We run ion implanters and repair them ourselves. We need a dual-arm robot for 300 mm wafers that travels on a track along the load-port wall.
It carries wafers between the pods and a load lock opposite, and we will take about 150 a year.

1. Wafers are 300 mm across, 0.775 mm thick and 128 g, in pods of 25 slots, 10 mm apart. Move five at once, or one alone.
2. Travel at least 1,400 mm past ports 505 mm apart. Serve wafer planes 900 to 1,180 mm above the floor, facing any direction within 300 degrees.
3. Put a wafer's centre 400 mm beyond the mounting face at a port, and 800 mm in front of it at the load lock.
4. Turn with five wafers in a room 600 mm deep. Above 720 mm from the floor, the wall stands back 200 mm.
5. Speeds: 1,000 mm/s along the wall, 425 mm/s vertically, 211 degrees/s turning.
6. The wall has M10 threads in three columns 505 mm apart, 217 and 684 mm above the floor, with M6 threads 75 and 188 mm to each side of them in the upper row.
7. Track with connectors within 2,400 mm; 150 kg in all; no service lift above 50 kg.
8. Whatever carries the wafers may sink 1.5 mm at most between folded and full reach.
9. ISO Class 3 air at the wafers, and a path to earth for their charge.
10. If power fails, nothing may fall and no wafer may come loose. Report an incomplete set.
11. Wearing parts are changed in place with hand tools. The floor below is a removable grating.
12. Our cabinet holds the controller and amplifiers and gives 48 V and 24 V. House vacuum is 60 kPa below the room.
13. This is a premium machine: uptime counts before price. The maker is a machining and sheet-metal shop with money for two simple moulds or dies. It cannot work ceramics.

---

**Five wafers, and one on its own**

A pod of 25 empties in five trips if I carry five wafers at a time. Five blades on one arm and a single blade on the other would do it, but the sixth blade would have no work in a full-set trip. I put four blades on the right hand and one on the left. Together they take five adjacent slots; the left takes odd wafers alone.

Each blade is 2.66 mm thick and its pads stand 0.6 mm proud. With a 0.775 mm wafer, 10 - 2.66 - 0.6 - 0.775 leaves 6.0 mm of free height in a slot, about 3 mm each way. Ceramic would be stiffer, but this shop can't work it, so the blades are hard-anodised 6061. A wafer's 1.26 N, 158 mm ahead of the clamp, bends an 88 mm wide blade by 1.26 × 158³ / (3 × 69,000 × 138), about 0.2 mm.

The hands must pass each other. The right hand therefore becomes a C: a thin crank under the left hand, a post beside it, and a bracket above it. The post's inner face is 153 mm from the centre line, so a centred wafer on the single blade passes it with 3 mm to spare. That is tight, but moving the post out makes the C wider and softer. Before release, wafer offset and both hands' side play must be summed against it.

**Reaching far and folding small**

The column's axis stands 218.7 mm from the wall. The port needs 619 mm of reach from it, yet everything must fold to turn. A straight slide would need about 390 mm of stroke even if the wafers fold only as far as the room demands, and its open slot would lie under them. I choose folding arms with two 170 mm links.

One motor drives each shoulder. A belt from a fixed 54-tooth pulley to 27 teeth at the elbow, then one from 24 to 48 teeth at the wrist, keeps the hand on a straight line. A separate elbow motor would put weight and power leads out on the arm. From -40 to +70 degrees the wrist moves from 340 sin(-40°) = -219 to 340 sin 70° = +319 mm. The wafer's centre goes from 139 to 677 mm from the axis. Folded, the wafer's edge sweeps a radius of 290 mm.

I limit the hands to 3 m/s². Hand, wafers and forearm, about 2.8 kg, need 2.8 × 3 × 0.34 = 3 N m at the shoulder. Spinning up the rotor through 50:1 adds 1 to 4, most near full reach. The size 17 strain wave unit gives 16 N m. If all of that ran into the fixed pulley, the upper belt would pull 16 / 0.043 = 370 N, or 790 N at the 34 N m peak, so it has 5 mm pitch, 15 mm width and steel cords; the maker's limit for it has still to be checked. The forearm's belt is 3 mm pitch and 9 mm wide.

At full reach the loaded batch hand tilts the elbow with about 7 N m. A matched pair of 30 × 42 angular contact bearings takes it, 14 mm apart: 7 / 0.014 = 500 N on each, against 4.4 kN. The forearm is only 26.5 mm high, so its wrist gets a single crossed roller bearing. Links are milled from solid 6061: at 300 of each a year, a casting would use up a tool and still need every seat machined.

**Turning with the lines inside**

Both arms reaching out tilt the head by about 25 N m. A hollow size 25 strain wave unit with its own crossed roller bearing carries this, and a 14 mm head floor brings it in from the pillars. Torque doesn't set the size: folded, with 3 m/s² at the wafers' centre, the arms need about 5 N m and the rotor perhaps 13, against 39. The bore does, because signals, two motor cables and vacuum pass through it. Below, they coil three times in the lift tube, so over a metre of line takes the 165 degrees either way.

**A lift that cannot drop**

About 25 kg rises. A 200 W servo turns a 16 × 10 ball screw through a 1:1 belt. At 425 mm/s it runs at 2,550 rpm, below its rated 3,000. It gives 360 N against 245 N of weight.

A brake in the motor would be simpler to buy, but a broken belt would then drop the arms. I key the brake to the screw. It holds 1 N m against 245 × 0.01 / 2π = 0.39. A sensor counts the screw pulley's teeth, 0.25 mm of lift each, so the controller notices a broken belt.

**Moving along the wall without shedding on it**

A 20 mm ball screw 1.9 m long whips near 700 rpm. Even with 20 mm lead, it needs 3,000 rpm for 1 m/s. A long belt would wear beside the ports. An iron-core linear motor touches nothing. Its 300 N peak accelerates 60 kg at 5 m/s².

Two size 20 rails lie 133 mm apart. The overhang, about 137 N m with the arms out, puts some 1,030 N on a pair of blocks. The weight and the motor's magnetic pull come on top, but each block is rated 17.8 kN. A runaway carriage has ½ × 60 × 1² = 30 J; each end's shock absorber takes 40. A motor still pushing adds 300 × 0.024 = 7 J, too near 40 on an estimated mass, so the limit switch must cut it first or the absorber grow.

Rails, magnets and energy chain sit behind polished stainless covers. The carriage reaches out through one low slot and rises 2 mm in front of the cover. The chain's 48 mm radius gives every line at least 8 diameters. In the column, a fan in the foot draws air down through the 2 mm gap round the lift tube. Elbows and wrists have lip seals.

**Holding and earthing the wafers**

Three pads a blade, open to 12.6 mm, each pull 125 mm² × 0.06 = 7.5 N. Normally open valves would keep the suction on when power goes, but an empty hand's valve would open too: four empty blades leak up to 4 × 6 = 24 l/min, which weakens the other hand's grip. The valves therefore latch. Without power each stays as it was, open under wafers and shut on an empty hand. The four batch blades share one line, whose pressure switch has to tell a full set from a short one. A 0.5 mm throat under each pad limits the leak from an empty blade. Charge leaves through dissipative pads, bare blade roots and a wire down each arm.

**Making, building and repairing it**

Nearly everything is cut from plate, bar, tube and sheet, then anodised or polished. The two tools go to the pad's mould and the cable tray's extrusion. Motors, reducers, bearings, rails, screw, belts, valves and connectors are bought.

The track is built first, then the cradle is hung on its carriage. The robot is built apart, from the foot up, lowered into the cradle, levelled on jack screws and shimmed. The track cover is in two lengths, so either comes off with the robot parked before the other. The lift belt is changed from below through a window in the foot.

After a change of an arm's belts, its links and hand would need a jig to set them. Instead, three loose pins that come with the robot lock them at 30 degrees, once the lids have been taken off at full reach. Pins of 4 mm hold the upper link to the head and the forearm to the elbow, and one of 3 mm holds the hand to the forearm. Their holes are drawn, but the pins aren't listed among the pieces yet. The wrist then stands 340 sin 30° = 170 mm ahead of the shoulder, clear of the head, so the wrist pulley's screws can be got at from below.

**Check against the brief**

- Five wafers or one: met.
- Travel: met, 1,550 mm. Heights: met; the top blade goes down to 889 mm and the lowest up to 1,229. Turn: met, 330 degrees.
- Reach: met, 459 mm beyond the mounting face and 896 in front of it.
- Room: met, 509 mm deep. Toward the wall the wafers sweep 71 mm into the 200 mm recess.
- Speeds: motor speeds and forces allow them; to be tested.
- Wall fixing: met, with six M10 bolts and ten of the twelve M6 threads.
- Length: met, 2,073 mm over the sockets, with room for their plugs. Mass: about 130 kg, and 42 kg for the robot alone; both estimates, to be weighed. The track, about 70 kg, breaks the 50 kg limit if lifted whole; it must first be stripped, for instance to its plate and rails, about 46 kg.
- Sinking: I estimate 0.9 to 1.3 mm over the whole stroke; to be tested.
- Air class: to be tested. Earth path: met.
- Power failure: met for the lift. The grip needs the house vacuum; the buyer has yet to say whether that outlasts a power cut, and if not, a check valve and tank must be added. It is to be tested with one hand empty: an empty batch hand would open twelve throats to one 4 mm tube, which could leave the other hand little suction, so its latching valve has to keep them shut without power. Track, turn and arms have no brake; the cabinet must short their windings.
- Incomplete set: to be tested, since it rests on the pressure switch's setting; the switch doesn't say which wafer is missing.
- Service: met for the lift belt, and for the pads by whole blades. The pads are bonded in, so worn ones are changed with their blade, which unscrews at its root: four screws free the left hand's blade, four from above the right hand's upper three, and four from below its lowest. That takes spare blades with pads set in, dearer than pads alone. Missed as yet for the four arm belts: the pins save a jig, but tubes and pulleys still come out, so the change has to be tried with hand tools on a mounted robot. For the lines in chain and column, a way to change them is still to be worked out.
- Supplies: 48 V and 24 V feed all but the track's read head; its 5 V comes from the cabinet's amplifier, which the buyer has to confirm.
- Tools: met, two. Price: not costed. Uptime: not shown; it needs the buyer's moves a day and the lives of belts, lines and reducers.

One more weak spot: each hand stands on three set screws that level it. Its four M4 screws get only 0.5 N m, or they would dent the hub, so they rely on thread locker. Their grip must be worked out against the loaded hand's tilt before release.

design.py (build123d, millimetres) builds the pieces and their assembly, and ends with product, the parts list, where each made piece names the folder of its shop programs. Its other words: bodies: what moves as one, the first standing still; joins: how the copies of a body hold; joints: a tree, each at 0 in the pose drawn; stops: copies that meet at the end of a range; couples: gears, screws, belts and cables; cables: drawn only; order: each copy with the way it comes from, and how far; show: about six seconds of the product at work; stands: false if it is held, hung or bolted down; mounted: what a wall, door or bench holds; part_of: the larger machine; yearly: how many are made in a year; spec: the ratings, loads, sizes and flows of such a product; turn: leaves its place by turning; drives: what moves each axis; tools: tool points with their payload. Part 1 of 6:

FILE: design.py
"""Dual-arm 300 mm wafer robot (four blades and one) on a wall track: track, lift, turn and two belt-coupled arms."""
import math
from functools import cache
from types import SimpleNamespace as Sizes

from build123d import *


UP, DOWN, RIGHT, LEFT, FAR, NEAR = (0, 0, 1), (0, 0, -1), (1, 0, 0), (-1, 0, 0), (0, 1, 0), (0, -1, 0)
SIDES = (-1, 1)
HERE = Location()
ALONG_X = Plane.YZ  # sketch (y, z), extruded along x
ALONG_Y = Plane((0, 0, 0), (1, 0, 0), (0, -1, 0))  # sketch (x, z), extruded along -y

# ---------------------------------------------------------------- standard sizes
CAP, BUTTON, FLUSH, SET = "ISO4762", "ISO7380", "ISO10642", "ISO4026"
PITCH = {2.5: 0.45, 3: 0.5, 4: 0.7, 5: 0.8, 6: 1, 8: 1.25, 10: 1.5, 20: 1.5}
TAP_DRILL = {2.5: 2.05, 3: 2.5, 4: 3.3, 5: 4.2, 6: 5, 8: 6.8, 10: 8.5, 20: 18.5}
CLEARANCE = {2.5: 2.9, 3: 3.4, 4: 4.5, 5: 5.5, 6: 6.6, 8: 9, 10: 11}
CAP_HEAD = {2.5: 4.5, 3: 5.5, 4: 7, 5: 8.5, 6: 10, 8: 13, 10: 16}
COUNTERBORE = {2.5: 5.2, 3: 6.2, 4: 8, 5: 9.5, 6: 11, 8: 14.5, 10: 17.5}
KEY = {2.5: 2, 3: 2.5, 4: 3, 5: 4, 6: 5, 8: 6, 10: 8}
WASHER = {8: (8.4, 16, 1.6), 10: (10.5, 20, 2)}
FLUSH_HEAD, POINT = 2.24, 0.3  # countersunk head over thread size; a drill's point over its diameter
RUN_OUT = 1.6  # pitches of thread past a screw's tip, and of drilled hole past the thread
PRESS, SLIP = -0.02, 0.02  # dowel holes
NIP = 0.3  # the gap that a bearing's clamp leaves, so that its screws squeeze the rings
SKIN, LID, PLATE = 1.21, 2.28, 12.7  # stock thicknesses: polished covers, lids, plate
BEND_R = 3


# ---------------------------------------------------------------- sketches and features
def polar(r, angle, z=None, about=(0, 0)):
    x, y = about[0] + r * math.cos(math.radians(angle)), about[1] + r * math.sin(math.radians(angle))
    return (x, y) if z is None else (x, y, z)


def spaced(count, start=0):
    return [start + 360 * k / count for k in range(count)]


def row(count, pitch, middle=0):
    return [middle + (k - (count - 1) / 2) * pitch for k in range(count)]


def side_by_side(lines, gap=0):
    """The middles of lines of those diameters, from the first one's edge."""
    return [sum(lines[:k]) + k * gap + d / 2 for k, d in enumerate(lines)]


def plan_point(frame, x, y):
    return tuple((frame * Pos(x, y, 0)).position)[:2]


def mirrored(half):
    """An outline that is symmetric about its second axis, from its right half."""
    return half + [(-p[0], *p[1:]) for p in half[::-1] if p[0]]


def seats(points, way=UP):
    """Places on a face; way points out of the face."""
    return [Location(Plane(p, z_dir=way)) for p in points]


def circle_seats(r, angles, z, way=UP, about=(0, 0)):
    return seats([polar(r, a, z, about) for a in angles], way)


def radial_seats(r, spots, outward=1):
    """Places on a cylinder about z, each at (angle, height)."""
    return [Location(Plane(polar(r, a, z), UP, polar(outward, a, 0))) for a, z in spots]


def outline(points, radius=0):
    """A polygon; a third number rounds that corner."""
    with BuildSketch() as sketch:
        Polygon(*[p[:2] for p in points], align=None)
        for p in points:
            if r := p[2] if len(p) > 2 else radius:
                fillet(sketch.vertices().sort_by_distance((p[0], p[1], 0))[0], r)
    return sketch.sketch


def rectangle(x0, x1, y0, y1, radius=0):
    return outline([(x0, y0), (x1, y0), (x1, y1), (x0, y1)], radius)


def disc(d, at=(0, 0)):
    with BuildSketch() as sketch:
        with Locations(at):
            Circle(d / 2)
    return sketch.sketch


def slot(a, b, width):
    with BuildSketch() as sketch:
        SlotCenterPoint(((a[0] + b[0]) / 2, (a[1] + b[1]) / 2), b, width)
    return sketch.sketch


def tangent(point, centre, r, side):
    """Where a line from the point touches the circle."""
    dx, dy = point[0] - centre[0], point[1] - centre[1]
    return polar(r, math.degrees(math.atan2(dy, dx) + side * math.acos(r / math.hypot(dx, dy))), about=centre)


def link_plan(r0, r1, length, knee):
    """Two round ends, joined by straight flanks through the knee (x, half width)."""
    a, b = tangent(knee, (0, 0), r0, 1), tangent(knee, (length, 0), r1, -1)
    with BuildSketch() as sketch:
        with BuildLine():
            Polyline(a, knee, b)
            ThreePointArc(b, (length + r1, 0), (b[0], -b[1]))
            Polyline((b[0], -b[1]), (knee[0], -knee[1]), (a[0], -a[1]))
            ThreePointArc((a[0], -a[1]), (-r0, 0), a)
        make_face()
    return sketch.sketch


def hull(r0, r1, length):
    """Two round ends, joined by their tangents."""
    lean = math.degrees(math.acos((r0 - r1) / length))
    with BuildSketch() as sketch:
        with BuildLine():
            ThreePointArc(polar(r0, lean), (-r0, 0), polar(r0, -lean))
            Line(polar(r0, -lean), polar(r1, -lean, about=(length, 0)))
            ThreePointArc(polar(r1, -lean, about=(length, 0)), (length + r1, 0), polar(r1, lean, about=(length, 0)))
            Line(polar(r1, lean, about=(length, 0)), polar(r0, lean))
        make_face()
    return sketch.sketch


def sector(r0, r1, start, end):
    middle = (start + end) / 2
    with BuildSketch() as sketch:
        with BuildLine():
            ThreePointArc(polar(r0, start), polar(r0, middle), polar(r0, end))
            Line(polar(r0, end), polar(r1, end))
            ThreePointArc(polar(r1, end), polar(r1, middle), polar(r1, start))
            Line(polar(r1, start), polar(r0, start))
        make_face()
    return sketch.sketch


def bent(line, thickness):
    """The section of a sheet that lies to the left of the line; its bends have the brake's inside radius."""
    ways = [(Vector(b) - Vector(a)).normalized() for a, b in zip(line, line[1:])]
    near, far = [], []
    for k, p in enumerate(line):
        a, b = ways[max(k - 1, 0)], ways[min(k, len(ways) - 1)]
        q = Vector(p) + Vector(-(a + b).Y, (a + b).X) * thickness / (1 + a.dot(b))
        turn = a.cross(b).Z
        radii = (0, 0) if abs(turn) < 1e-9 else (BEND_R + thickness, BEND_R)[::1 if turn > 0 else -1]
        near.append((*p, radii[0]))
        far.append((q.X, q.Y, radii[1]))
    return outline(near + far[::-1])


def pad(sketch, low, high, plane=Plane.XY, mode=Mode.ADD):
    extrude(plane.offset(low) * sketch, amount=high - low, dir=plane.z_dir, mode=mode)


def pocket(sketch, low, high, plane=Plane.XY):
    pad(sketch, low, high, plane, Mode.SUBTRACT)


def chamfered(profile):
    """(diameter, height[, chamfer]) corners as (radius, height) points."""
    corners, points = [Vector(p[0] / 2, p[1]) for p in profile], []
    for k, (p, c) in enumerate(zip(profile, corners)):
        around = (corners[k - 1], corners[(k + 1) % len(corners)])
        points += [c + (n - c).normalized() * p[2] for n in around] if len(p) > 2 else [c]
    return [(p.X, p.Y) for p in points]


def revolved(profile):
    with BuildPart() as body:
        with BuildSketch(Plane.XZ):
            Polygon(*chamfered(profile), align=None)
        revolve(axis=Axis.Z)
    return body.part


def sleeve(bore, outside, low, high, edge=0):
    corner = (edge,) if edge else ()
    return [(bore, low, *corner), (outside, low, *corner), (outside, high, *corner), (bore, high, *corner)]


def sink(places, steps):
    """Holes of the section (diameter, height), from the bottom up."""
    cutter = revolved([(0, steps[0][1])] * (steps[0][0] > 0) + steps + [(0, steps[-1][1])])
    with Locations(*places):
        add(cutter, mode=Mode.SUBTRACT)


def drill(places, d, depth, blind=False):
    sink(places, [(0, -depth - POINT * d)] * blind + [(d, -depth), (d, 1)])


def bore(places, d, depth, lead_in=0.4):
    """A seat with a flat floor and a chamfered mouth."""
    sink(places, [(d, -depth), (d, -lead_in), (d + 2 * lead_in, 0), (d + 2 * lead_in, 0.01)])


def tap(places, size, depth, through=False):
    core, floor = TAP_DRILL[size], depth + RUN_OUT * PITCH[size]
    pilot = [] if through else [(0, -floor - POINT * core), (core, -floor), (core, -depth)]
    sink(places, pilot + [(size, -depth), (size, 1)])


def hexagon(across_flats, turn=0):
    with BuildSketch() as sketch:
        RegularPolygon(across_flats / 2, 6, major_radius=False, rotation=turn)
    return sketch.sketch


def threads(places, size, depth, male=False):
    return [{"male": male, "d": size, "pitch": PITCH[size], "from": list(p.position), "to": list((p * Pos(0, 0, -depth)).position)} for p in places]


@cache
def make_screw(kind, size, length):
    tip = [(0, -length), (size, -length, 0.12 * size)]
    top = {CAP: size, BUTTON: 0.55 * size, FLUSH: 0, SET: 0}[kind]
    with BuildPart() as screw:
        if kind == CAP:
            add(revolved(tip + [(size, 0), (CAP_HEAD[size], 0), (CAP_HEAD[size], top, 0.1 * size), (0, top)]))
        elif kind == FLUSH:
            add(revolved(tip + [(size, (1 - FLUSH_HEAD) * size / 2), (FLUSH_HEAD * size, 0), (0, 0)]))
        elif kind == SET:
            add(revolved(tip + [(size, 0), (0, 0)]))
        else:
            add(revolved(tip + [(size, 0), (0, 0)]))
            with BuildSketch(Plane.XZ):
                with BuildLine():
                    Polyline((0.4 * size, top), (0, top), (0, 0), (0.95 * size, 0), (0.95 * size, 0.15 * top))
                    RadiusArc((0.4 * size, top), (0.95 * size, 0.15 * top), 1.1 * size)
                make_face()
            revolve(axis=Axis.Z)
        pocket(hexagon(KEY[size] if kind == CAP else size / 2 if kind == SET else 0.62 * size), top - 0.42 * size, top)
    return screw.part


@cache
def make_dowel(d, length):
    with BuildPart() as pin:
        add(revolved([(0, 0), (d, 0, 0.1 * d), (d, length, 0.1 * d), (0, length)]))
    return pin.part


def make_washer(size):
    hole, outside, thickness = WASHER[size]
    with BuildPart() as washer:
        add(revolved(sleeve(hole, outside, 0, thickness)))
    return washer.part


def placed(piece, places, frame=HERE):
    return [frame * place * piece for place in places]


PATTERNS = []  # every pattern of screws or dowels, for the list of pieces


class Screws:
    """A pattern of screws. The places lie where the thread begins, and the heads bear one grip above them; sunk: the height of a counterbore; hole: a wider clearance, for a long row."""

    def __init__(self, name, kind, size, length, grip, places, sunk=0, hole=0):
        self.name, self.kind, self.size, self.length, self.grip, self.places, self.sunk = name, kind, size, length, grip, places, sunk
        self.bought, self.depth, self.hole = f"{kind} M{size:g}x{length}", length - grip + RUN_OUT * PITCH[size], hole or CLEARANCE[size]
        PATTERNS.append(self)

    def tapped(self, frame=HERE, through=0, only=slice(None)):
        tap([frame * p for p in self.places[only]], self.size, through or self.depth, bool(through))

    def tapped_across(self, wall, frame=HERE):
        """For set screws, whose places lie on what they press on."""
        tap([frame * p * Pos(0, 0, wall) for p in self.places], self.size, wall + 1.5, through=True)

    def cleared(self, frame=HERE, only=slice(None)):
        d, head = self.hole, FLUSH_HEAD * self.size
        if self.kind == FLUSH:
            mouth = [(d, self.grip - (head - d) / 2), (head + 0.6, self.grip + 0.3)]
        elif self.sunk:
            mouth = [(d, self.grip), (COUNTERBORE[self.size], self.grip), (COUNTERBORE[self.size], self.grip + self.sunk)]
        else:
            mouth = [(d, self.grip + 1)]
        sink([frame * p for p in self.places[only]], [(d, -1)] + mouth)

    def at(self, *frames):
        return placed(make_screw(self.kind, self.size, self.length), [f * p * Pos(0, 0, self.grip) for f in frames for p in self.places])

    def names(self, *sets):
        return [f"{self.name}-{s * len(self.places) + k + 1}" for s in sets or (0,) for k in range(len(self.places))]

    def steps(self, frame=HERE, which=0, only=slice(None)):
        """The steps of assembly: one for each direction."""
        ways = {}
        for name, p in zip(self.names(which)[only], self.places[only]):
            ways.setdefault(tuple(round(v, 5) + 0 for v in Plane(frame * p).z_dir), []).append(name)
        return [{"put": names, "from": list(way), "travel": self.length + self.sunk + 2} for way, names in ways.items()]


class Dowels:
    """Dowels across a joint. The places lie on the joint; each pin is pressed deep below it and slips into what lies above."""

    def __init__(self, name, d, length, deep, places):
        self.name, self.d, self.length, self.deep, self.places = name, d, length, deep, places
        self.bought = f"ISO2338 {d}x{length}"
        PATTERNS.append(self)

    def pressed(self, frame=HERE, through=0):
        drill([frame * p for p in self.places], self.d + PRESS, through or self.deep + 1.5, blind=not through)

    def slipped(self, frame=HERE, through=0):
        drill([frame * p * Rot(180, 0, 0) for p in self.places], self.d + SLIP, through or self.length - self.deep + 1.5, blind=not through)

    def at(self, *frames):
        return placed(make_dowel(self.d, self.length), [f * p * Pos(0, 0, -self.deep) for f in frames for p in self.places])

    names = Screws.names

    def steps(self, frame=HERE, which=0):
        return [{"put": self.names(which), "from": list(Plane(frame * self.places[0]).z_dir), "travel": self.length + 2}]


# ---------------------------------------------------------------- axes
TRACK_RANGE, LIFT_RANGE, TURN_RANGE, ARM_RANGE = (-1170, 380), (-1, 379), (-165, 165), (-40, 70)
BASE_HEIGHT = 35  # the cradle's base above the floor; heights of track, cradle and column count from here
SHOULDER = (55, 58)  # beside and ahead of the column's axis
LINK = 170  # shoulder to elbow, and elbow to wrist
WAFER_CENTRE = 300  # ahead of the wrist
BLADE_PITCH = 10  # SEMI E1.9: the slots of a 300 mm pod
PORT_PITCH = 505  # SEMI E15.1: from load port to load port

# ---------------------------------------------------------------- bought units, all
RAIL_20 = Sizes(wide=20, high=17.5, waist=14.6, pitch=60, hole=6, head=9.5, sink=8.5, top=30, gap=4.6, block=(77.5, 44), steel=50.5, holes=(36, 32), thread=5, deep=6)
RAIL_15 = Sizes(wide=15, high=15, waist=11, pitch=60, hole=4.5, head=7.5, sink=5.3, top=28, gap=4.3, block=(61.4, 34), steel=39.4, holes=(26, 26), thread=4, deep=5)
BUFFER = Sizes(d=20, high=15, stud=6, long=10)
ABSORBER = Sizes(thread=20, long=125, stroke=25, rod=6, cap=10, cap_long=8, flats=24, nut=6)
CHAIN = Sizes(wide=35, high=23, inside=(25, 18), r=48, links=32, pitch=30.5, end=50, clamp=10, lanes=(8, 6))  # lanes: the lines' pitch across and up
LEAD_PLUG = Sizes(motor=12, encoder=8, long=20, out=12, wall=1.5, ears=4, holes=20)  # motor and encoder: the square housings' sides
PARALLEL_KEY = {10: (3, 10, 1.8, 1.4, 0.2), 12: (4, 10, 2.5, 1.8, 0.2), 14: (5, 12, 3, 2.3, 0.3)}  # DIN 6885 by shaft: side, length, the keyway's depth in shaft and hub, and chamfer
SWITCH = Sizes(long=24, wide=11, high=12, ears=4, holes=16, lead=0.5)  # lead: how far before its buffer a lift switch trips; the parked lift stands clear of it
TOOTH_SENSOR = Sizes(wide=16, high=19, gap=0.5)  # on a switch's ears; it counts the teeth of the ball screw's pulley
TURN_SWITCH = Sizes(d=4, long=25, r=61)
SHIM = Sizes(side=25, t=0.5)  # one pack under each foot bolt, made up to the gap that levelling leaves
CLIP = Sizes(bore=3, t=1, wide=8, reach=8)  # a P-clip; reach: from its lead to its screw
LUG = Sizes(eye=7, hole=3.2, t=1.2, barrel=3, neck=5, long=11)
SOCKET = Sizes(thread=20, long=10, flats=25, nut=4, barrel=23, out=18, plug=28, ring=22, body=26, gland=20, plug_long=72)  # M23 x 1 coupling; 15 or more stays free round each ring, for fingers
FITTING = Sizes(thread=5, long=4, flats=10, high=16.7)
# HTD 3M and 5M. tooth: the belt's tip radius, height and root fillet; groove: the pulley's floor radius, depth and tip radius, in the form without backlash
BELT = Sizes(pitch=3, wide=9, back=0.8, land=0.38, tooth=(0.87, 1.22, 0.27), groove=(0.88, 1.28, 0.3), flank=7, face=9.4, flange=1)
UPPER_BELT = Sizes(pitch=5, wide=15, back=1.15, land=0.57, tooth=(1.49, 2.06, 0.43), groove=(1.5, 2.16, 0.48), flank=7, face=15.4, flange=1)
TENSIONER = Sizes(d=35, base=20, foot=1.5, top=11.5, flats=15, high=16, throw=3)  # both rollers are larger than their belt's small pulley
UPPER_TENSIONER = Sizes(d=55, base=30, foot=1, top=16.6, flats=17, high=22, throw=2)
SHOULDER_BEARING, ELBOW_BEARING, WRIST_BEARING, TOP_BEARING = (17, 26, 5, 19.9, 20.4), (30, 42, 7, 34.2, 37.8), (25, 41, 8, 32.2, 33.2), (10, 19, 5, 12.9, 13.4)  # bore, outside, width, and the rings' facing diameters
GROMMET = Sizes(hole=1.6, flange=4.5, head=1.5, long=7)  # hole and flange: over the cable's diameter
TUBE_GROMMET = Sizes(size=5, seat=10.2)  # loose on the 3 mm vacuum tube, so that it can twist; its head is sunk
O_RING = Sizes(bore=4, cord=1, seat=6.2, deep=0.8)
SQUEEZE, CLAMP_MARGIN = 0.3, 8  # a cable clamp's slot is shallower than its line; its cap reaches beyond the lines, for a screw at each end
BOARD_T, BOARD_EDGE, STANDOFF, STANDOFF_STUD = 1.6, 4, 6, 6


def cable_clamp(name, lines, gap, high):
    """Lines lie side by side in an open face, under a screwed cap, so they go in with their plugs on. x points out of the face, and y runs across from the first line's edge."""
    wide = sum(lines) + gap * (len(lines) - 1)
    return Sizes(lines=lines, at=[((SQUEEZE - d) / 2, y) for d, y in zip(lines, side_by_side(lines, gap))], ends=(-CLAMP_MARGIN, wide + CLAMP_MARGIN), high=high,
                 screws=Screws(f"{name} screw", FLUSH, 3, 8, LID, seats([(0, y, 0) for y in row(2, wide + CLAMP_MARGIN, wide / 2)], RIGHT)))


# ---------------------------------------------------------------- track; x counts from the wall plate's face
WALL_X = 206
TRACK_Y, TRACK_Z = (-1415, 640), (133, 670)
RAIL_Z, RAIL_LONG, RAIL_MIDDLE, RAIL_SEAT = (260, 393), 1920, sum(TRACK_RANGE) / 2, 1
MOTOR_Z, MAGNET, MAGNET_HOLES, MAGNET_PAIRS, FORCER, FORCER_LEAD = 324, (576, 80, 8), 34, 9, (140, 52, 20), (9, 33)
MAGNET_Y = row(3, MAGNET[0], RAIL_MIDDLE)
SCALE_Z, SCALE, READ_HEAD = 373, (1640, 12, 1), (40, 16, 27)
COVER_X, COVER_FOLD, COVER_SLOPE, COVER_Z, COVER_LIP = -59, 542, 35, (312, 638), 10.5
COVER_SEAM = -818  # in two lengths, so that either comes off with the robot parked before the other
COVER_Y = [(COVER_SEAM + 0.3, TRACK_Y[1]), (TRACK_Y[0], COVER_SEAM - 0.3)]
COVER_KNEE = COVER_FOLD + (-COVER_X - SKIN) / math.tan(math.radians(COVER_SLOPE))
COVER_LINE = [(-SKIN, COVER_Z[1]), (-SKIN, COVER_KNEE), (COVER_X, COVER_FOLD), (COVER_X, COVER_Z[0]), (COVER_X + COVER_LIP, COVER_Z[0])]
# a steel bar from one end of the track to the other carries both covers' lower edges, so they stand clear of the carriage; its bevel clears their bend
COVER_BAR = Sizes(thick=9.525, high=31.75, bevel=BEND_R)
COVER_BAR_X, COVER_BAR_Z = [(start + SKIN, start + SKIN + size) for start, size in ((COVER_X, COVER_BAR.thick), (COVER_Z[0], COVER_BAR.high))]
CHANNEL_T, CHANNEL_Z, SKIRT_Z = 1.52, (158, 206), (-BASE_HEIGHT, 156)
CHANNEL_LINE = [(-3, CHANNEL_Z[1]), (COVER_X, CHANNEL_Z[1]), (COVER_X, CHANNEL_Z[0]), (-SKIN - CHANNEL_T, CHANNEL_Z[0]), (-SKIN - CHANNEL_T, TRACK_Z[0] + 2)]
END_X = COVER_X + SKIN
END_Y = (TRACK_Y[0] + PLATE / 2, TRACK_Y[1] - PLATE / 2)
END_OUTLINE = [(0, CHANNEL_Z[1] + 1), (COVER_BAR_X[1], CHANNEL_Z[1] + 1), (COVER_BAR_X[1], COVER_BAR_Z[1] + 5, 4), (END_X, COVER_BAR_Z[1] + 5), (END_X, COVER_FOLD - 2), (-2, COVER_KNEE - 4), (0, COVER_KNEE - 4)]
END_SOCKET_SEATS = seats([(-18, PLATE / 2, z) for z in row(4, -44, 480)] + [(-41, PLATE / 2, 376)], FAR)  # three for power, one for signals and one for the read head
END_FITTING_SEATS = [seats([(-8, side * PLATE / 2, 378)], (0, side, 0))[0] for side in SIDES]
TRAY, TRAY_Y, TRAY_Z = Sizes(wide=41, high=33, wall=3, floor=4, lip=(2, 7), corner=0.5), (-1190, 490), 423  # heights count from its floor's top
TRAY_SECTION = [(0, -TRAY.floor), (0, TRAY.high), (-TRAY.wall, TRAY.high), (-TRAY.wall, 0), (TRAY.lip[0] - TRAY.wide, 0), (TRAY.lip[0] - TRAY.wide, TRAY.lip[1]), (-TRAY.wide, TRAY.lip[1]), (-TRAY.wide, -TRAY.floor)]
LEAD_GROOVE = Sizes(y=(-1300, 590), z=TRAY_Z + 16, wide=6.5, deep=3.5)  # behind the tray, for the near limit switch's lead
STOP, ABSORBER_X, OVERRUN = (27.5, 40, 56), -14.5, ABSORBER.stroke - 1  # the striker lands on the stop just before the absorber's stroke ends
STRIKER_Y, STRIKER = (72, 100), (19.5, 46)  # behind the saddle, clear of every line
SADDLE_X, SADDLE_HALF, SADDLE_Z, BLOCK_Y = (161, 177), 160, (218, 416), 115  # these x count from the column's axis
STOP_Y = [end + side * (STRIKER_Y[1] + OVERRUN) for end, side in zip(TRACK_RANGE, SIDES)]
TRACK_SWITCHES = [Location(Plane((0, end + side * (BLOCK_Y + 20), RAIL_Z[1] + 29), FAR, LEFT)) for end, side in zip(TRACK_RANGE, SIDES)]
WALL_BOLT_Y, WALL_BOLT_Z, WASHER_COLLAR = row(3, PORT_PITCH, -383), (649, 182), 5
PORT_HOLES = [(d, y + side * step, z) for y in WALL_BOLT_Y[:2] for side in SIDES for d, step, z in ((9, 22.5, 646), (5.5, 52, 642))] + [(4.5, 52, 645), (4.5, 82, 650)]  # for the load ports' brackets
TOP_HOLES = seats([(PLATE / 2, y, TRACK_Z[1]) for y in (-165, 50)])
COVER_SCREW_Y = row(13, 159, -421)

TRACK_RAIL_SCREWS = Screws("Track rail screw", CAP, 5, 16, RAIL_20.high - RAIL_20.sink, seats([(RAIL_SEAT, y, z) for z in RAIL_Z for y in row(32, RAIL_20.pitch, RAIL_MIDDLE)], LEFT))
MAGNET_SCREWS = Screws("Magnet screw", BUTTON, 4, 12, 4, seats([(0, y, MOTOR_Z + side * MAGNET_HOLES) for y in row(len(MAGNET_Y) * MAGNET_PAIRS, MAGNET[0] / MAGNET_PAIRS, RAIL_MIDDLE) for side in SIDES], LEFT))
TRACK_COVER_SCREWS = Screws("Track cover screw", BUTTON, 4, 8, SKIN, seats([(0, y, 631.5) for y in COVER_SCREW_Y[:6] + COVER_SCREW_Y[7:]], LEFT))
COVER_END_SCREWS = Screws("Cover end screw", BUTTON, 4, 8, SKIN, seats([(END_X, 0, z) for z in (405, 525)], LEFT))
COVER_BAR_SCREWS = Screws("Cover bar screw", FLUSH, 4, 20, COVER_BAR.thick, seats([(COVER_BAR_X[1], 0, z) for z in row(2, 15, sum(COVER_BAR_Z) / 2)], LEFT))
LIP_SCREWS = Screws("Cover lip screw", BUTTON, 2.5, 5, SKIN, seats([(COVER_X + COVER_LIP - 3, y, COVER_BAR_Z[0]) for y in COVER_SCREW_Y[::2] + row(2, 20, COVER_SEAM)], DOWN), hole=3.2)
CHANNEL_SCREWS = Screws("Channel screw", BUTTON, 4, 10, SKIN + CHANNEL_T, seats([(0, y, 144) for y in COVER_SCREW_Y[::2]], LEFT), hole=5.2)
TRAY_SCREWS = Screws("Tray screw", FLUSH, 4, 10, TRAY.wall, seats([(0, y, TRAY_Z + 27) for y in row(5, 400, sum(TRAY_Y) / 2)], LEFT))
END_SCREWS = Screws("Track end screw", FLUSH, 5, 25, PLATE, seats([(0, 0, z) for z in (235, 355, 595)], RIGHT))
STOP_SCREWS = Screws("Track stop screw", CAP, 6, 30, 20, seats([(0, y, z) for y in row(2, 24, STOP[1] / 2) for z in row(2, 40)], LEFT), sunk=8)
STOP_DOWELS = Dowels("Track stop dowel", 6, 20, 10, seats([(0, STOP[1] / 2, z) for z in row(2, 40)], LEFT))
WALL_BOLTS = Screws("Wall bolt", CAP, 10, 35, PLATE + WASHER[10][2] + WASHER_COLLAR, seats([(PLATE, y, z) for y in WALL_BOLT_Y for z in WALL_BOLT_Z], LEFT))
WALL_SCREWS = Screws("Wall screw", CAP, 6, 16, 6, seats([(PLATE, y + step, WALL_BOLT_Z[0]) for y in WALL_BOLT_Y for step in (-188, -75, 75, 188) if y < WALL_BOLT_Y[2] or step > 0], LEFT), sunk=7)
SWITCH_SCREWS = Screws("Switch screw", CAP, 3, 10, SWITCH.ears, seats([(side * SWITCH.holes / 2, 0, 0) for side in SIDES]))

# ---------------------------------------------------------------- track carriage and cradle; x counts from the column's axis
BACK_X, CARRIAGE_X, HOOK_T = (115, 123), (123, 145), 6.35
CRADLE_HALF, CRADLE_TOP, BACK_HALF, BACK_TAPER, HOOK_Z = 140, 409, 165, 190, 395
CARRIAGE_Z, BRIDGE_TOP = (SADDLE_Z[0], 437), 305
BASE_OUTLINE = [(BACK_X[0], -CRADLE_HALF), (BACK_X[0], CRADLE_HALF), (-76, CRADLE_HALF), (-131, 83), (-131, -83), (-76, -CRADLE_HALF)]
SIDE_OUTLINE = [(-51, 0), (-10, 0), (-10, 158, 40), (BACK_X[0], 158), (BACK_X[0], CRADLE_TOP), (94, CRADLE_TOP, 4), (-51, 290, 8)]
SIDE_WINDOW = [(-8, 194, 18), (90, 194, 20), (90, 358, 20), (-8, 279, 18)]
SIDE_Y = CRADLE_HALF - PLATE / 2
WIPER_T, WIPER_HOLES = 4.76, [(169, 238), (165, 224), (173, 224)]
WIPER_OUTLINE = [(SADDLE_X[0], SADDLE_Z[0]), (WALL_X - 2, SADDLE_Z[0]), (WALL_X - 2, 247), (187, 247, 2), (187, 281), (171, 281), (171, 252, 2), (SADDLE_X[0], 252)]
SKID = (16, 22, 9)
SADDLE_STEP = 142  # the saddle's far side is cut back for the lines
SADDLE_OUTLINE = [(-SADDLE_HALF, SADDLE_Z[0]), (SADDLE_HALF, SADDLE_Z[0]), (SADDLE_HALF, BRIDGE_TOP), (SADDLE_STEP, BRIDGE_TOP, 7), (SADDLE_STEP, SADDLE_Z[1]), (-SADDLE_HALF, SADDLE_Z[1])]
# the lines in the chain: read head, forcer, turn motor, right arm motor, two for signals, left arm motor, lift motor and vacuum; each rolls on 8 diameters or more
TRACK_CLAMP, DROP_Y = cable_clamp("Cable cap", (5, 6, 6, 5, 6, 6, 5, 6, 4), 0, 16), 158
CHAIN_X, CHAIN_Z = WALL_X - TRAY.wall - 0.5 - CHAIN.wide / 2, TRAY_Z + CHAIN.high / 2 + CHAIN.r  # the middle of the chain's bend
TRACK_LANES = [(x, r) for x in row(3, CHAIN.lanes[0], CHAIN_X) for r in row(3, CHAIN.lanes[1], CHAIN.r)]
MAST_T, MAST_Y, MAST_Z, MAST_ARM_Z = 8, (72, 124), (350, TRAY_Z + 2 * CHAIN.r), row(2, TRACK_CLAMP.high, 456)
MAST_X, DROP_END = SADDLE_X[0] - MAST_T, DROP_Y + TRACK_CLAMP.ends[1]
MAST_OUTLINE = [(MAST_Y[0], MAST_Z[0]), (MAST_Y[1], MAST_Z[0]), (MAST_Y[1], MAST_ARM_Z[0], 7), (DROP_END, MAST_ARM_Z[0]), (DROP_END, MAST_ARM_Z[1]), (MAST_Y[1], MAST_ARM_Z[1], 7), (MAST_Y[1], MAST_Z[1]), (MAST_Y[0], MAST_Z[1])]
CHAIN_Y = (MAST_Y[0] + 4 + RAIL_MIDDLE, MAST_Y[0] + 4)  # its fixed and its moving pivot
RELIEF_X, RELIEF_Z, RELIEF_T, RELIEF_TOP = (164, 175), row(2, TRACK_CLAMP.high, 324), 8, 362
RELIEF_OUTLINE = [(SADDLE_STEP, RELIEF_Z[0]), (DROP_END, RELIEF_Z[0]), (DROP_END, RELIEF_Z[1]), (SADDLE_STEP + RELIEF_T, RELIEF_Z[1], 7), (SADDLE_STEP + RELIEF_T, RELIEF_TOP), (SADDLE_STEP, RELIEF_TOP)]

TRACK_BLOCK_SCREWS = Screws("Track block screw", CAP, 5, 16, 10.7, seats([(SADDLE_X[1], side * BLOCK_Y + y, z + dz) for z in RAIL_Z for side in SIDES for y in row(2, RAIL_20.holes[0]) for dz in row(2, RAIL_20.holes[1])], LEFT), sunk=6)
FORCER_SCREWS = Screws("Forcer screw", CAP, 5, 16, 10.7, seats([(SADDLE_X[1], y, MOTOR_Z + z) for y in row(2, 100) for z in row(2, 30)], LEFT), sunk=6)
READ_HEAD_SCREWS = Screws("Read head screw", CAP, 3, 16, 12, seats([(SADDLE_X[1], y, SCALE_Z) for y in row(2, 28)], LEFT), sunk=5)
BRIDGE_SCREWS = Screws("Bridge screw", CAP, 8, 40, 29, seats([(SADDLE_X[0], y, z) for y in row(3, 72) for z in (235, 288)], LEFT), sunk=10)
WIPER_SCREWS = Screws("Wiper screw", BUTTON, 3, 10, WIPER_T, [p for side in SIDES for p in seats([(x, side * SADDLE_HALF, z) for x, z in WIPER_HOLES], (0, side, 0))])
SKID_SCREWS = Screws("Skid screw", CAP, 3, 10, 5, seats([(0, y, 0) for y in row(2, 12)], DOWN), sunk=5)
STRIKER_SCREWS = Screws("Striker screw", CAP, 6, 20, 9, seats([(0, 0, z) for z in row(3, 15)], LEFT), sunk=8)
MAST_SCREWS = Screws("Mast screw", FLUSH, 5, 20, MAST_T, seats([(SADDLE_X[0], y, z) for y in row(2, 32, sum(MAST_Y) / 2) for z in (360, RAIL_Z[1])], LEFT))
SHELF_SCREWS = Screws("Chain shelf screw", FLUSH, 4, 20, MAST_T, seats([(SADDLE_X[0], y, MAST_Z[1] - PLATE / 2) for y in row(2, 32, sum(MAST_Y) / 2)], LEFT))
CHAIN_SCREWS = Screws("Chain end screw", FLUSH, 3, 6, (CHAIN.high - CHAIN.inside[1]) / 2, seats([(0, y, 0) for y in (12, 28)]))
RELIEF_SCREWS = Screws("Strain relief screw", CAP, 4, 16, RELIEF_T, seats([(sum(RELIEF_X) / 2, SADDLE_STEP, z) for z in (344, 356)], FAR))
CRADLE_BOLTS = Screws("Cradle bolt", CAP, 8, 20, BACK_X[1] - BACK_X[0] + WASHER[8][2], seats([(BACK_X[1], side * 150, z) for side in SIDES for z in (233, 378)], LEFT))
HOOK_SCREWS = Screws("Hook screw", FLUSH, 4, 14, BACK_X[1] - BACK_X[0], seats([(BACK_X[1], side * y, HOOK_Z + 7) for side in SIDES for y in (43, 98, 153)], LEFT))
HOOK_PINS, HOOK_PLAY = Dowels("Hook pin", 3, 12, 7, seats([(BACK_X[1] + HOOK_T / 2, side * 70, HOOK_Z) for side in SIDES], DOWN)), 0.5  # they keep the cradle on its ledge until it is bolted
BASE_SCREWS = Screws("Cradle base screw", FLUSH, 5, 20, BACK_X[1] - BACK_X[0], seats([(BACK_X[0], y, -PLATE / 2) for y in row(4, 80)], RIGHT))
SIDE_SCREWS = Screws("Cradle side screw", FLUSH, 5, 20, BACK_X[1] - BACK_X[0], seats([(BACK_X[0], 0, z) for z in (176, 270, 365)], RIGHT))
LEG_SCREWS = Screws("Cradle leg screw", FLUSH, 5, 25, PLATE, seats([(x, 0, 0) for x in (-41, -20)], DOWN))

# ---------------------------------------------------------------- column
FLANGE_D, FLANGE_FLATS, FLANGE_T, FLOOR = 270, (-117, 114, -117, 117), 13, 14
FOOT_BOLT_R, FOOT_BOLT_ANGLES = 123, (50, 147, 225, 310)
COLUMN_R, DRUM_SEAT, DRUM_BORE, DRUM_TOP, COLUMN_TOP, CAP_T = 112, 210, 209.5, 143, 572, 12
CAP_Z = COLUMN_TOP - CAP_T
DRUM = [(DRUM_SEAT, FLANGE_T, 0.3), (2 * COLUMN_R, FLANGE_T, 0.3), (2 * COLUMN_R, DRUM_TOP, 0.8), (DRUM_BORE, DRUM_TOP, 0.5), (DRUM_BORE, FLANGE_T + 3), (DRUM_SEAT, FLANGE_T + 3)]
COVER_R, MAIN_COVER_Z, FRONT_COVER_Z, FRONT_HALF, LAP = COLUMN_R + 0.05, 69, 133, 34.5, 8
POST_ANGLES, POST_HALF, POST_R = (150, 210), 7.94, (90, 111.7)
POST_OUTLINE = [(POST_R[0], FLOOR), (DRUM_BORE / 2 - 1, FLOOR), (DRUM_BORE / 2 - 1, DRUM_TOP + 7, 6), (POST_R[1], DRUM_TOP + 7), (POST_R[1], CAP_Z), (POST_R[0], CAP_Z)]
SPINE_X, SPINE_HALF, LIFT_RAIL_X, LIFT_RAIL_Y, LIFT_RAIL_LONG, LIFT_RAIL_Z = (77.5, 93.5), 42, 78, 32, 520, 298
LIFT_BLOCK_Z, SLIDE_X, SLIDE_Y, SLIDE_Z = (73, 135), (28, 50), (-54, 90), (30, 166)
SCREW_AT, MOTOR_AT, DRIVE_PLATE_Z = (0, 79), (-64.5, 0), (38, 50)
DRIVE_PLATE_OUTLINE = [(-97, -33), (-68, -33), (-68, -57), (-38, -57), (-38, -27), (-24, -27), (24, 30), (24, 101), (-23, 101), (-48, 89), (-68, 58), (-68, 33), (-97, 33)]
SPACERS, DRIVE_SPACER = [(-45, -47), (12, 36), (-52, 70)], sleeve(CLEARANCE[6], 12, FLOOR, DRIVE_PLATE_Z[0], 0.3)
LIFT_BELT_ANGLE, BELT_TAKE_UP, LOCK_NUT = math.degrees(math.atan2(SCREW_AT[1] - MOTOR_AT[1], SCREW_AT[0] - MOTOR_AT[0])), (-1, 4), 8
# the lift belt is changed from below, with the floor grating out and its cover off, and tightened from above through the front cover
BELT_LINE, BELT_CENTRES = Pos(*MOTOR_AT, 0) * Rot(0, 0, LIFT_BELT_ANGLE), math.dist(MOTOR_AT, SCREW_AT)
BELT_WINDOW = (32, 25)  # its radii round the motor's and the screw's pulley
BELT_COVER = Sizes(t=1.52, lap=3, ear=11, ears=[(15, 36), (95, 31)], gap=1)  # it shuts the foot, so the fan draws its air down past the lift tube; gap: in the cradle's base
NUT_PLATE_T, NUT_PLATE_BORE = 4.76, 44
SERVO = Sizes(side=60, long=80, flange=8, encoder=22, relief=11, pilot=50, pilot_high=3, shaft=14, shaft_long=30, holes=49.5, thread=5, plugs=(46, 69))
BALL_SCREW = Sizes(d=16, lead=10, shoulder=105, journal=12, thread_end=40, drive=10, drive_end=18, top=10, nut=28, nut_long=57, flange=48, flats=40, flange_t=10, circle=38)
SUPPORT = Sizes(side=44, corners=54, flange=10, body=36, high=27, rings=26, circle=44, bore=28)
BRAKE, BRAKE_Z, BRAKE_SEAT = Sizes(d=50, high=20, hub=18, holes=43), 83, (50, 46, 8)  # on the screw itself, so that it holds without the belt; the seat's sides and corner radius
NUT_Z, NUT_BRACKET = 128, (-26, 20, 37)  # the bracket's underside; its free end, half width and height
LIFT_TEETH, LIFT_BELT_TEETH, LIFT_PULLEY_Z, LIFT_PULLEY = 40, 108, 17, Sizes(face=10.3, flange=1.2, flange_d=42, hub=28, hub_high=7.5)
PULLEY_KEY_Z, BRAKE_KEY_Z = 29, BRAKE_Z + BRAKE.high / 2
FAN_AT, FAN = (-4, -63), Sizes(side=60, high=25, holes=50, duct=57, hub=31, slot=7)
LIFT_BUFFERS = seats([(sum(SLIDE_X) / 2, 0, FLOOR)]) + seats([(sum(SLIDE_X) / 2, 70, CAP_Z)], DOWN)
LIFT_SWITCHES = [Location(Plane((SPINE_X[0], 8, z + end + side * (RAIL_15.steel / 2 - SWITCH.lead)), UP, LEFT)) for z, end, side in zip(LIFT_BLOCK_Z, LIFT_RANGE, SIDES)]  # they sense the blocks
CLIP_Z = row(4, 135, 280)  # clips hold the upper switch's lead on the middle of the spine, between the blocks
TUBE_D, TUBE_WALL, TUBE_Z, TUBE_GAP, SPIGOT = 127, 4.76, (210, 506), 2, 20
TUBE_SEAT, TUBE_FIT, TUBE_BORE, FOOT_FLOOR = 118, 117.9, TUBE_D - 2 * TUBE_WALL, 26  # the tube's ends are faced and bored in one chucking each; the spigots in them
LIFT_TUBE = [(TUBE_SEAT, TUBE_Z[0], 0.5), (TUBE_D, TUBE_Z[0], 0.3), (TUBE_D, TUBE_Z[1], 0.3), (TUBE_SEAT, TUBE_Z[1], 0.5), (TUBE_SEAT, TUBE_Z[1] - SPIGOT - 2), (TUBE_BORE, TUBE_Z[1] - SPIGOT - 2),
             (TUBE_BORE, TUBE_Z[0] + SPIGOT + 2), (TUBE_SEAT, TUBE_Z[0] + SPIGOT + 2)]
TUBE_FOOT = [(60, SLIDE_Z[1], 1), (TUBE_D, SLIDE_Z[1], 0.5), (TUBE_D, TUBE_Z[0]), (TUBE_FIT, TUBE_Z[0]), (TUBE_FIT, TUBE_Z[0] + SPIGOT, 1), (102, TUBE_Z[0] + SPIGOT, 1), (102, SLIDE_Z[1] + FOOT_FLOOR),
             (60, SLIDE_Z[1] + FOOT_FLOOR, 1)]
# the lines in the lift's standing loop: head signals, turn motor, both arm motors, turn encoder and vacuum; each rolls on 8.5 diameters or more
LIFT_CLAMP, COMB_Z, COMB_ANGLE, COMB_AT, COMB_DEEP = cable_clamp("Comb cap", (7, 6, 5, 5, 4, 4), 1, 10), (285, 107), 60, (96.5, -21.5), 13
COMBS = [Rot(0, 0, 180 + COMB_ANGLE) * Pos(*COMB_AT, COMB_Z[0]), Pos(0, 0, COMB_Z[1]) * Rot(180, 0, COMB_ANGLE) * Pos(*COMB_AT, 0)]  # the fixed and the moving comb mirror each other
COMB_TAB, COMB_Y = 10, (-36, SLIDE_Y[0] - 4, -88)  # the moving comb's tab on the slide plate
COMB_OUTLINE = [(SLIDE_X[0], COMB_Y[0]), (SLIDE_X[0] - COMB_TAB, COMB_Y[0]), (SLIDE_X[0] - COMB_TAB, COMB_Y[2]), *[plan_point(COMBS[1], 0, y) for y in LIFT_CLAMP.ends[::-1]], (67, COMB_Y[1]), (SLIDE_X[0], COMB_Y[1], 3.5)]
POST_IN_COMB = COMBS[0].inverse() * Rot(0, 0, POST_ANGLES[1])
FIXED_COMB_OUTLINE = [*[plan_point(POST_IN_COMB, r, POST_HALF) for r in (POST_R[0], POST_R[1] - 2)], (5, LIFT_CLAMP.ends[0] - 6), (0, LIFT_CLAMP.ends[0] - 2, 3.5), (0, LIFT_CLAMP.ends[1]), (-COMB_DEEP, LIFT_CLAMP.ends[1])]
TURN_SOCKETS = [Location(Plane((SLIDE_X[0], y, z), DOWN, LEFT)) for y, z in ((-10, 135), (10, 108))]  # the turn drive's motor and encoder leads plug in here, behind the front cover
BOX_Z, BOX_FLOOR, BOX_ANGLE, BOX_PORTS, BOX_PORT_D = (46, 124), 6.5, 128.5, (68, 92), 21
BOX_WALL = 10  # behind the column the box reaches round the cradle's leg to this wall, where its plugs stand free
BOX_OUTLINE = [(-128, 203, 3), (-128, 105, 3), (-116, 77, 3), (-70, 77), (-56, 90), (-56, 146, 9), (BOX_WALL, 146, 3), (BOX_WALL, 266, 3), (-30, 266, 3), (-50, 203, 9)]
BOX_ROOM = [(-123, 198), (-123, 108), (-112, 86), (-94, 86), (-66, 108), (-66, 151), (BOX_WALL - SOCKET.long, 151), (BOX_WALL - SOCKET.long, 261), (-26, 261), (-46, 198)]
BOX_NOTCH, BOX_PORT_SEATS = (118, 139), radial_seats(COLUMN_R - 15, [(BOX_ANGLE, z) for z in BOX_PORTS], -1)
BOX_SOCKET_SEATS = seats([(BOX_WALL, y, z) for y, z in ((172, 106), (208, 76), (240, 106))], RIGHT)  # two for power, then one for signals
BOX_FITTING_SEATS = [seats([(x, 170, 70)], way)[0] for x, way in ((BOX_WALL - SOCKET.long, LEFT), (BOX_WALL, RIGHT))]
HATCH_X, HATCH, HATCH_WINDOW = BOX_OUTLINE[0][0], (119, 176, 58, 122), (125, 170, 73, 107)  # the window behind it reaches the backup cell
BASE_BOARD, BASE_BOARD_AT = (46, 84), (-95, 152)

FOOT_BOLTS = Screws("Foot bolt", CAP, 8, 25, FLANGE_T, circle_seats(FOOT_BOLT_R, FOOT_BOLT_ANGLES, 0))
FOOT_DOWELS = Dowels("Foot dowel", 6, 16, 10, seats([(-68, -66, 0), (62, -50, 0)]))
# the jack screws carry only the robot's weight (430 N) while it is levelled and shimmed, and are slackened before the bolts are tightened
JACK_SCREWS = Screws("Jack screw", SET, 6, 10, 10, seats([polar(r, angle, 0) for r, angle in ((125, 239), (121, 114), (121, 30))]))
BELT_COVER_SCREWS = Screws("Belt cover screw", BUTTON, 3, 8, BELT_COVER.t, [BELT_LINE * p for p in seats([(x, side * y, SHIM.t) for x, y in BELT_COVER.ears for side in SIDES], DOWN)])
DRUM_SCREWS = Screws("Drum screw", CAP, 4, 16, 8, circle_seats(108.4, spaced(8, 22.5), FLANGE_T, DOWN), sunk=6)
SPINE_SCREWS = Screws("Spine screw", CAP, 6, 20, 7, seats([(sum(SPINE_X) / 2, y, FLOOR) for y in row(3, 29)], DOWN), sunk=8)
SPINE_DOWELS = Dowels("Spine dowel", 5, 14, 8, seats([(sum(SPINE_X) / 2, y, FLOOR) for y in row(2, 29)]))
POST_SCREWS = Screws("Column post screw", CAP, 6, 20, 7, seats([(96.5, 0, FLOOR)], DOWN), sunk=8)
CAP_POST_SCREWS = Screws("Cap post screw", CAP, 6, 16, 5.5, seats([(96.5, 0, CAP_Z)]), sunk=7)
CAP_SCREWS = Screws("Cap spine screw", CAP, 6, 16, 5.5, seats([(sum(SPINE_X) / 2, y, CAP_Z) for y in row(2, 36)]), sunk=7)
LIFT_RAIL_SCREWS = Screws("Lift rail screw", CAP, 4, 16, RAIL_15.high - RAIL_15.sink, seats([(LIFT_RAIL_X, side * LIFT_RAIL_Y, z) for side in SIDES for z in row(9, RAIL_15.pitch, LIFT_RAIL_Z)], LEFT))
CLIP_SCREWS = Screws("Lead clip screw", BUTTON, 3, 8, 2 * CLIP.t, [Location(Plane((SPINE_X[0], -CLIP.reach, z), FAR, LEFT)) for z in CLIP_Z])

LIFT_BLOCK_SCREWS = Screws("Lift block screw", CAP, 4, 20, 16, seats([(SLIDE_X[1], side * LIFT_RAIL_Y + y, z + dz) for side in SIDES for z in LIFT_BLOCK_Z for y in row(2, RAIL_15.holes[1]) for dz in row(2, RAIL_15.holes[0])], LEFT), sunk=7)
BRACKET_SCREWS = Screws("Nut bracket screw", CAP, 5, 25, 16.5, seats([(SLIDE_X[0], y, NUT_Z + z) for y in (66, 83) for z in (20, 31)], RIGHT), sunk=6)
NUT_SCREWS = Screws("Ball nut screw", CAP, 5, 20, BALL_SCREW.flange_t, circle_seats(BALL_SCREW.circle / 2, spaced(4, 45), NUT_Z, DOWN, SCREW_AT))
SUPPORT_SCREWS = Screws("Support screw", CAP, 4, 40, 28.5, circle_seats(SUPPORT.circle / 2, spaced(4, 45), DRIVE_PLATE_Z[1], UP, SCREW_AT), sunk=5.5)
BRAKE_SCREWS = Screws("Brake screw", CAP, 3, 25, BRAKE.high, circle_seats(BRAKE.holes / 2, spaced(2), BRAKE_Z, UP, SCREW_AT))
SERVO_SCREWS = Screws("Lift motor screw", CAP, 5, 25, DRIVE_PLATE_Z[1] - DRIVE_PLATE_Z[0] + SERVO.flange, seats([(MOTOR_AT[0] + x, y, DRIVE_PLATE_Z[0]) for x in row(2, SERVO.holes) for y in row(2, SERVO.holes)]))
SPACER_SCREWS = Screws("Drive plate screw", CAP, 6, 40, DRIVE_PLATE_Z[1] - FLOOR - 6.5, seats([(*p, FLOOR) for p in SPACERS]), sunk=7)
FAN_SCREWS = Screws("Fan screw", CAP, 3, 30, FAN.high, seats([(FAN_AT[0] + x, FAN_AT[1] + y, FLOOR) for x in row(2, FAN.holes) for y in row(2, FAN.holes)]))
PULLEY_SCREWS = [Screws(f"{name} pulley set screw", SET, 5, 6, 6, radial_seats(shaft / 2, [(a, 16.5) for a in (135, 225)])) for name, shaft in (("Motor", SERVO.shaft), ("Screw", BALL_SCREW.drive))]
COMB_SCREWS = Screws("Comb screw", CAP, 3, 16, COMB_TAB, seats([(SLIDE_X[0], y, COMB_Z[1]) for y in (-41, -48)], LEFT))
FIXED_COMB_SCREWS = Screws("Fixed comb screw", CAP, 3, 25, 2 * POST_HALF, seats([(r, POST_HALF, COMB_Z[0]) for r in (94, 101)], NEAR))
LEAD_SOCKET_SCREWS = Screws("Lead socket screw", CAP, 3, 10, LEAD_PLUG.ears, seats([(0, y, 0) for y in row(2, LEAD_PLUG.holes)]))
TUBE_FOOT_SCREWS = Screws("Tube foot screw", CAP, 6, 35, FOOT_FLOOR, seats([(sum(SLIDE_X) / 2, y, SLIDE_Z[1]) for y in row(3, 20)]))
TUBE_SCREWS = Screws("Lift tube screw", FLUSH, 5, 12, (TUBE_D - TUBE_FIT) / 2, radial_seats(TUBE_FIT / 2, [(a, z) for z in (TUBE_Z[0] + SPIGOT / 2, TUBE_Z[1] - SPIGOT / 2) for a in spaced(4, 45)]))
MAIN_COVER_SCREWS = Screws("Column cover screw", BUTTON, 3, 6, SKIN + 0.05, radial_seats(COLUMN_R, [(219, 80), (303, 104), (57, 104), (80, 80)] + [(a, CAP_Z + 7.5) for a in (100, 0, 285)]))
FRONT_COVER_SCREWS = Screws("Front cover screw", BUTTON, 3, 8, COVER_R + 2 * SKIN - POST_R[1], radial_seats(POST_R[1], [(a, z) for a in POST_ANGLES for z in (155, 359, 545)]))
BOX_SCREWS = Screws("Box screw", CAP, 4, 14, COLUMN_R - DRUM_BORE / 2 + 0.06, radial_seats(COLUMN_R, [(BOX_ANGLE + side * 5.5, sum(BOX_PORTS) / 2) for side in SIDES], -1))
BOX_LID_SCREWS = Screws("Box lid screw", FLUSH, 2.5, 8, LID, seats([(*p, BOX_Z[1]) for p in ((4, 260), (4, 152), (-61.5, 125), (-100, 82.2))]))
HATCH_SCREWS = Screws("Box hatch screw", BUTTON, 3, 6, SKIN, seats([(HATCH_X, y, z) for y in (127, 168) for z in (66, 114)], LEFT))


def board_fixings(name, size, at, z):
    """The places of a board's standoffs, and its screws."""
    standoffs = seats([(at[0] + x, at[1] + y, z) for x in row(2, size[0] - 2 * BOARD_EDGE) for y in row(2, size[1] - 2 * BOARD_EDGE)])
    return standoffs, Screws(name, BUTTON, 3, 5, BOARD_T, [p * Pos(0, 0, STANDOFF) for p in standoffs])


BASE_STANDOFFS, BASE_BOARD_SCREWS = board_fixings("Junction board screw", BASE_BOARD, BASE_BOARD_AT, BOX_Z[0] + BOX_FLOOR)


# ---------------------------------------------------------------- joint drives; heights count from the reducer's seat
def joint_drive(name, **sizes):
    """A hollow strain wave unit, a frameless motor on its input shaft and an absolute encoder, in a housing with an end cap."""
    s = Sizes(**sizes)
    s.input_end = s.out + 1 - s.long
    s.rotor_z = (s.rotor_top - s.stack - 4, s.rotor_top)
    s.stack_z = (s.rotor_z[0] + 2, s.rotor_z[1] - 2)
    s.hub_end = s.input_end - s.hub_screw + 4
    s.reader_z = (s.hub_end - 4, s.hub_end - 0.5)
    s.end = s.reader_z[0] - 2.5
    s.room = s.stator - 2.5
    s.inside = [(s.body + 0.02, 0, 0.5), (s.body + 0.02, -s.deep - 1), (s.stator + 0.05, -s.deep - 1, 0.5), (s.stator + 0.05, s.stack_z[0]), (s.room, s.stack_z[0]), (s.room, s.end, 0.5)]
    s.hub = [(s.bore, s.hub_end), (s.rotor - 0.03, s.hub_end, 0.4), (s.rotor - 0.03, s.rotor_top), (s.rotor + 5, s.rotor_top), (s.rotor + 5, s.input_end + 3, 0.3),
             (s.input + 0.02, s.input_end + 3, 0.4), (s.input + 0.02, s.input_end), (s.bore, s.input_end)]
    s.cap = [(s.cap_bore, s.end - 14, 0.5), (s.cap_bore + 15, s.end - 14, 0.5), (s.cap_bore + 15, s.end - 5), (s.waist, s.end - 5, 0.5), (s.waist, s.end), (s.room - 0.04, s.end),
             (s.room - 0.04, s.reader_z[0], 0.4), (s.cap_bore, s.reader_z[0], 0.5)]
    s.hub_screws = Screws(f"{name} hub screw", CAP, 3, s.hub_screw, s.input_end - s.hub_end, circle_seats(s.input_circle / 2, spaced(6), s.input_end, DOWN))
    s.cap_screws = Screws(f"{name} cap screw", CAP, 3, 10, 5, circle_seats((s.waist + s.room) / 4, spaced(4, 45), s.end, DOWN))
    s.reader_screws = Screws(f"{name} encoder screw", CAP, 2.5, 10, s.reader_z[0] - s.end + 5, circle_seats(s.reader_circle / 2, spaced(3), s.reader_z[0], DOWN))
    return s


SHOULDER_HEX, ELBOW_HEX, HEX_PLAY, BROACH_PILOT = 14, 12, 0.03, 0.15  # hexagons clock the fixed pulleys' posts and carry their torque; set screws on the flats take out the play
TURN = joint_drive("Turn", ratio=50, flange=115, flange_t=9, circle=102, hole=4.5, body=90, deep=27.5, out=21, long=55.5, bore=29, shaft=35, output=76, output_circle=57, thread=4, input=42,
                   input_circle=35.5, stator=85, stack=13, windings=24, air=63, rotor=51, rim=2.2, rotor_top=-40, hub_screw=35, ring=64, reader=(46, 66), reader_circle=56, waist=100, cap_bore=25.45)
ARM = joint_drive("Arm", ratio=50, flange=84, flange_t=7, circle=74, hole=3.5, body=64, deep=28.5, out=20, long=56.5, bore=19, shaft=24, output=54, output_circle=40, thread=3, input=32,
                  input_circle=25.5, stator=60, stack=10, windings=19, air=43, rotor=33, rim=1.8, rotor_top=-39, hub_screw=30, ring=48, reader=(35, 55), reader_circle=45, waist=74, cap_bore=SHOULDER_HEX + BROACH_PILOT)
TURN_SEAT = 557
TURN_HOUSING = [(TUBE_FIT, TURN.end, 1), (TUBE_FIT, TUBE_Z[1] - TURN_SEAT), (TUBE_D, TUBE_Z[1] - TURN_SEAT),
                (TUBE_D, TURN.out - 2, 0.5), (TURN.flange + 1, TURN.out - 2, 0.5), (TURN.flange + 1, 0), *TURN.inside]
ARM_HOUSING = [(ARM.waist, ARM.end, 0.5), (ARM.waist, -13), (ARM.flange, -13, 0.5), (ARM.flange, 0, 0.3), *ARM.inside]
LINER_PROFILE = sleeve(22.1, 25.4, TURN.end - 14, TURN.out + 3, 0.4)
TURN_LEADS = [(6, 36.5, 335), (4, 28, 25)]  # motor and encoder: diameter, radius and angle in the end cap
ARM_LEADS = [(5, 0, -58), (3, 25, -63.5), (3, -25, -63.5)]  # motor and encoder: diameter, angle and height in the housing
TURN_LEAD_SEATS = [circle_seats(r, [angle], TURN.end - 5, DOWN)[0] for _, r, angle in TURN_LEADS]
ARM_LEAD_SEATS = radial_seats(ARM.waist / 2, [lead[1:] for lead in ARM_LEADS])
# the stop is let into a notch in the housing's lip, and the head's dog into a window in its floor, so no screw takes the blow; they meet flat at that angle either way.
# The switch beside the dog finds the stop's raised rim at 166 degrees, and the drive stops from full speed within 4 more.
TURN_STOP = Sizes(angle=270, meets=170.5, r=(TURN.body / 2 + 0.2, TURN.flange / 2 + 0.5, TUBE_D / 2), wide=40, rim=30, corner=2.1, foot=TURN.flange_t + 4, lip=TURN.out - 2, top=TURN.out - 0.5, play=0.04)
DOG = Sizes(r=(46, 57), wide=10, corner=2, low=TURN_STOP.foot + 0.5 - TURN.out, flange=(44.5, 70, -19, 19), t=6)
STOP_PLACE, DOG_PLACE = Rot(0, 0, TURN_STOP.angle), Rot(0, 0, TURN_STOP.angle - 180)
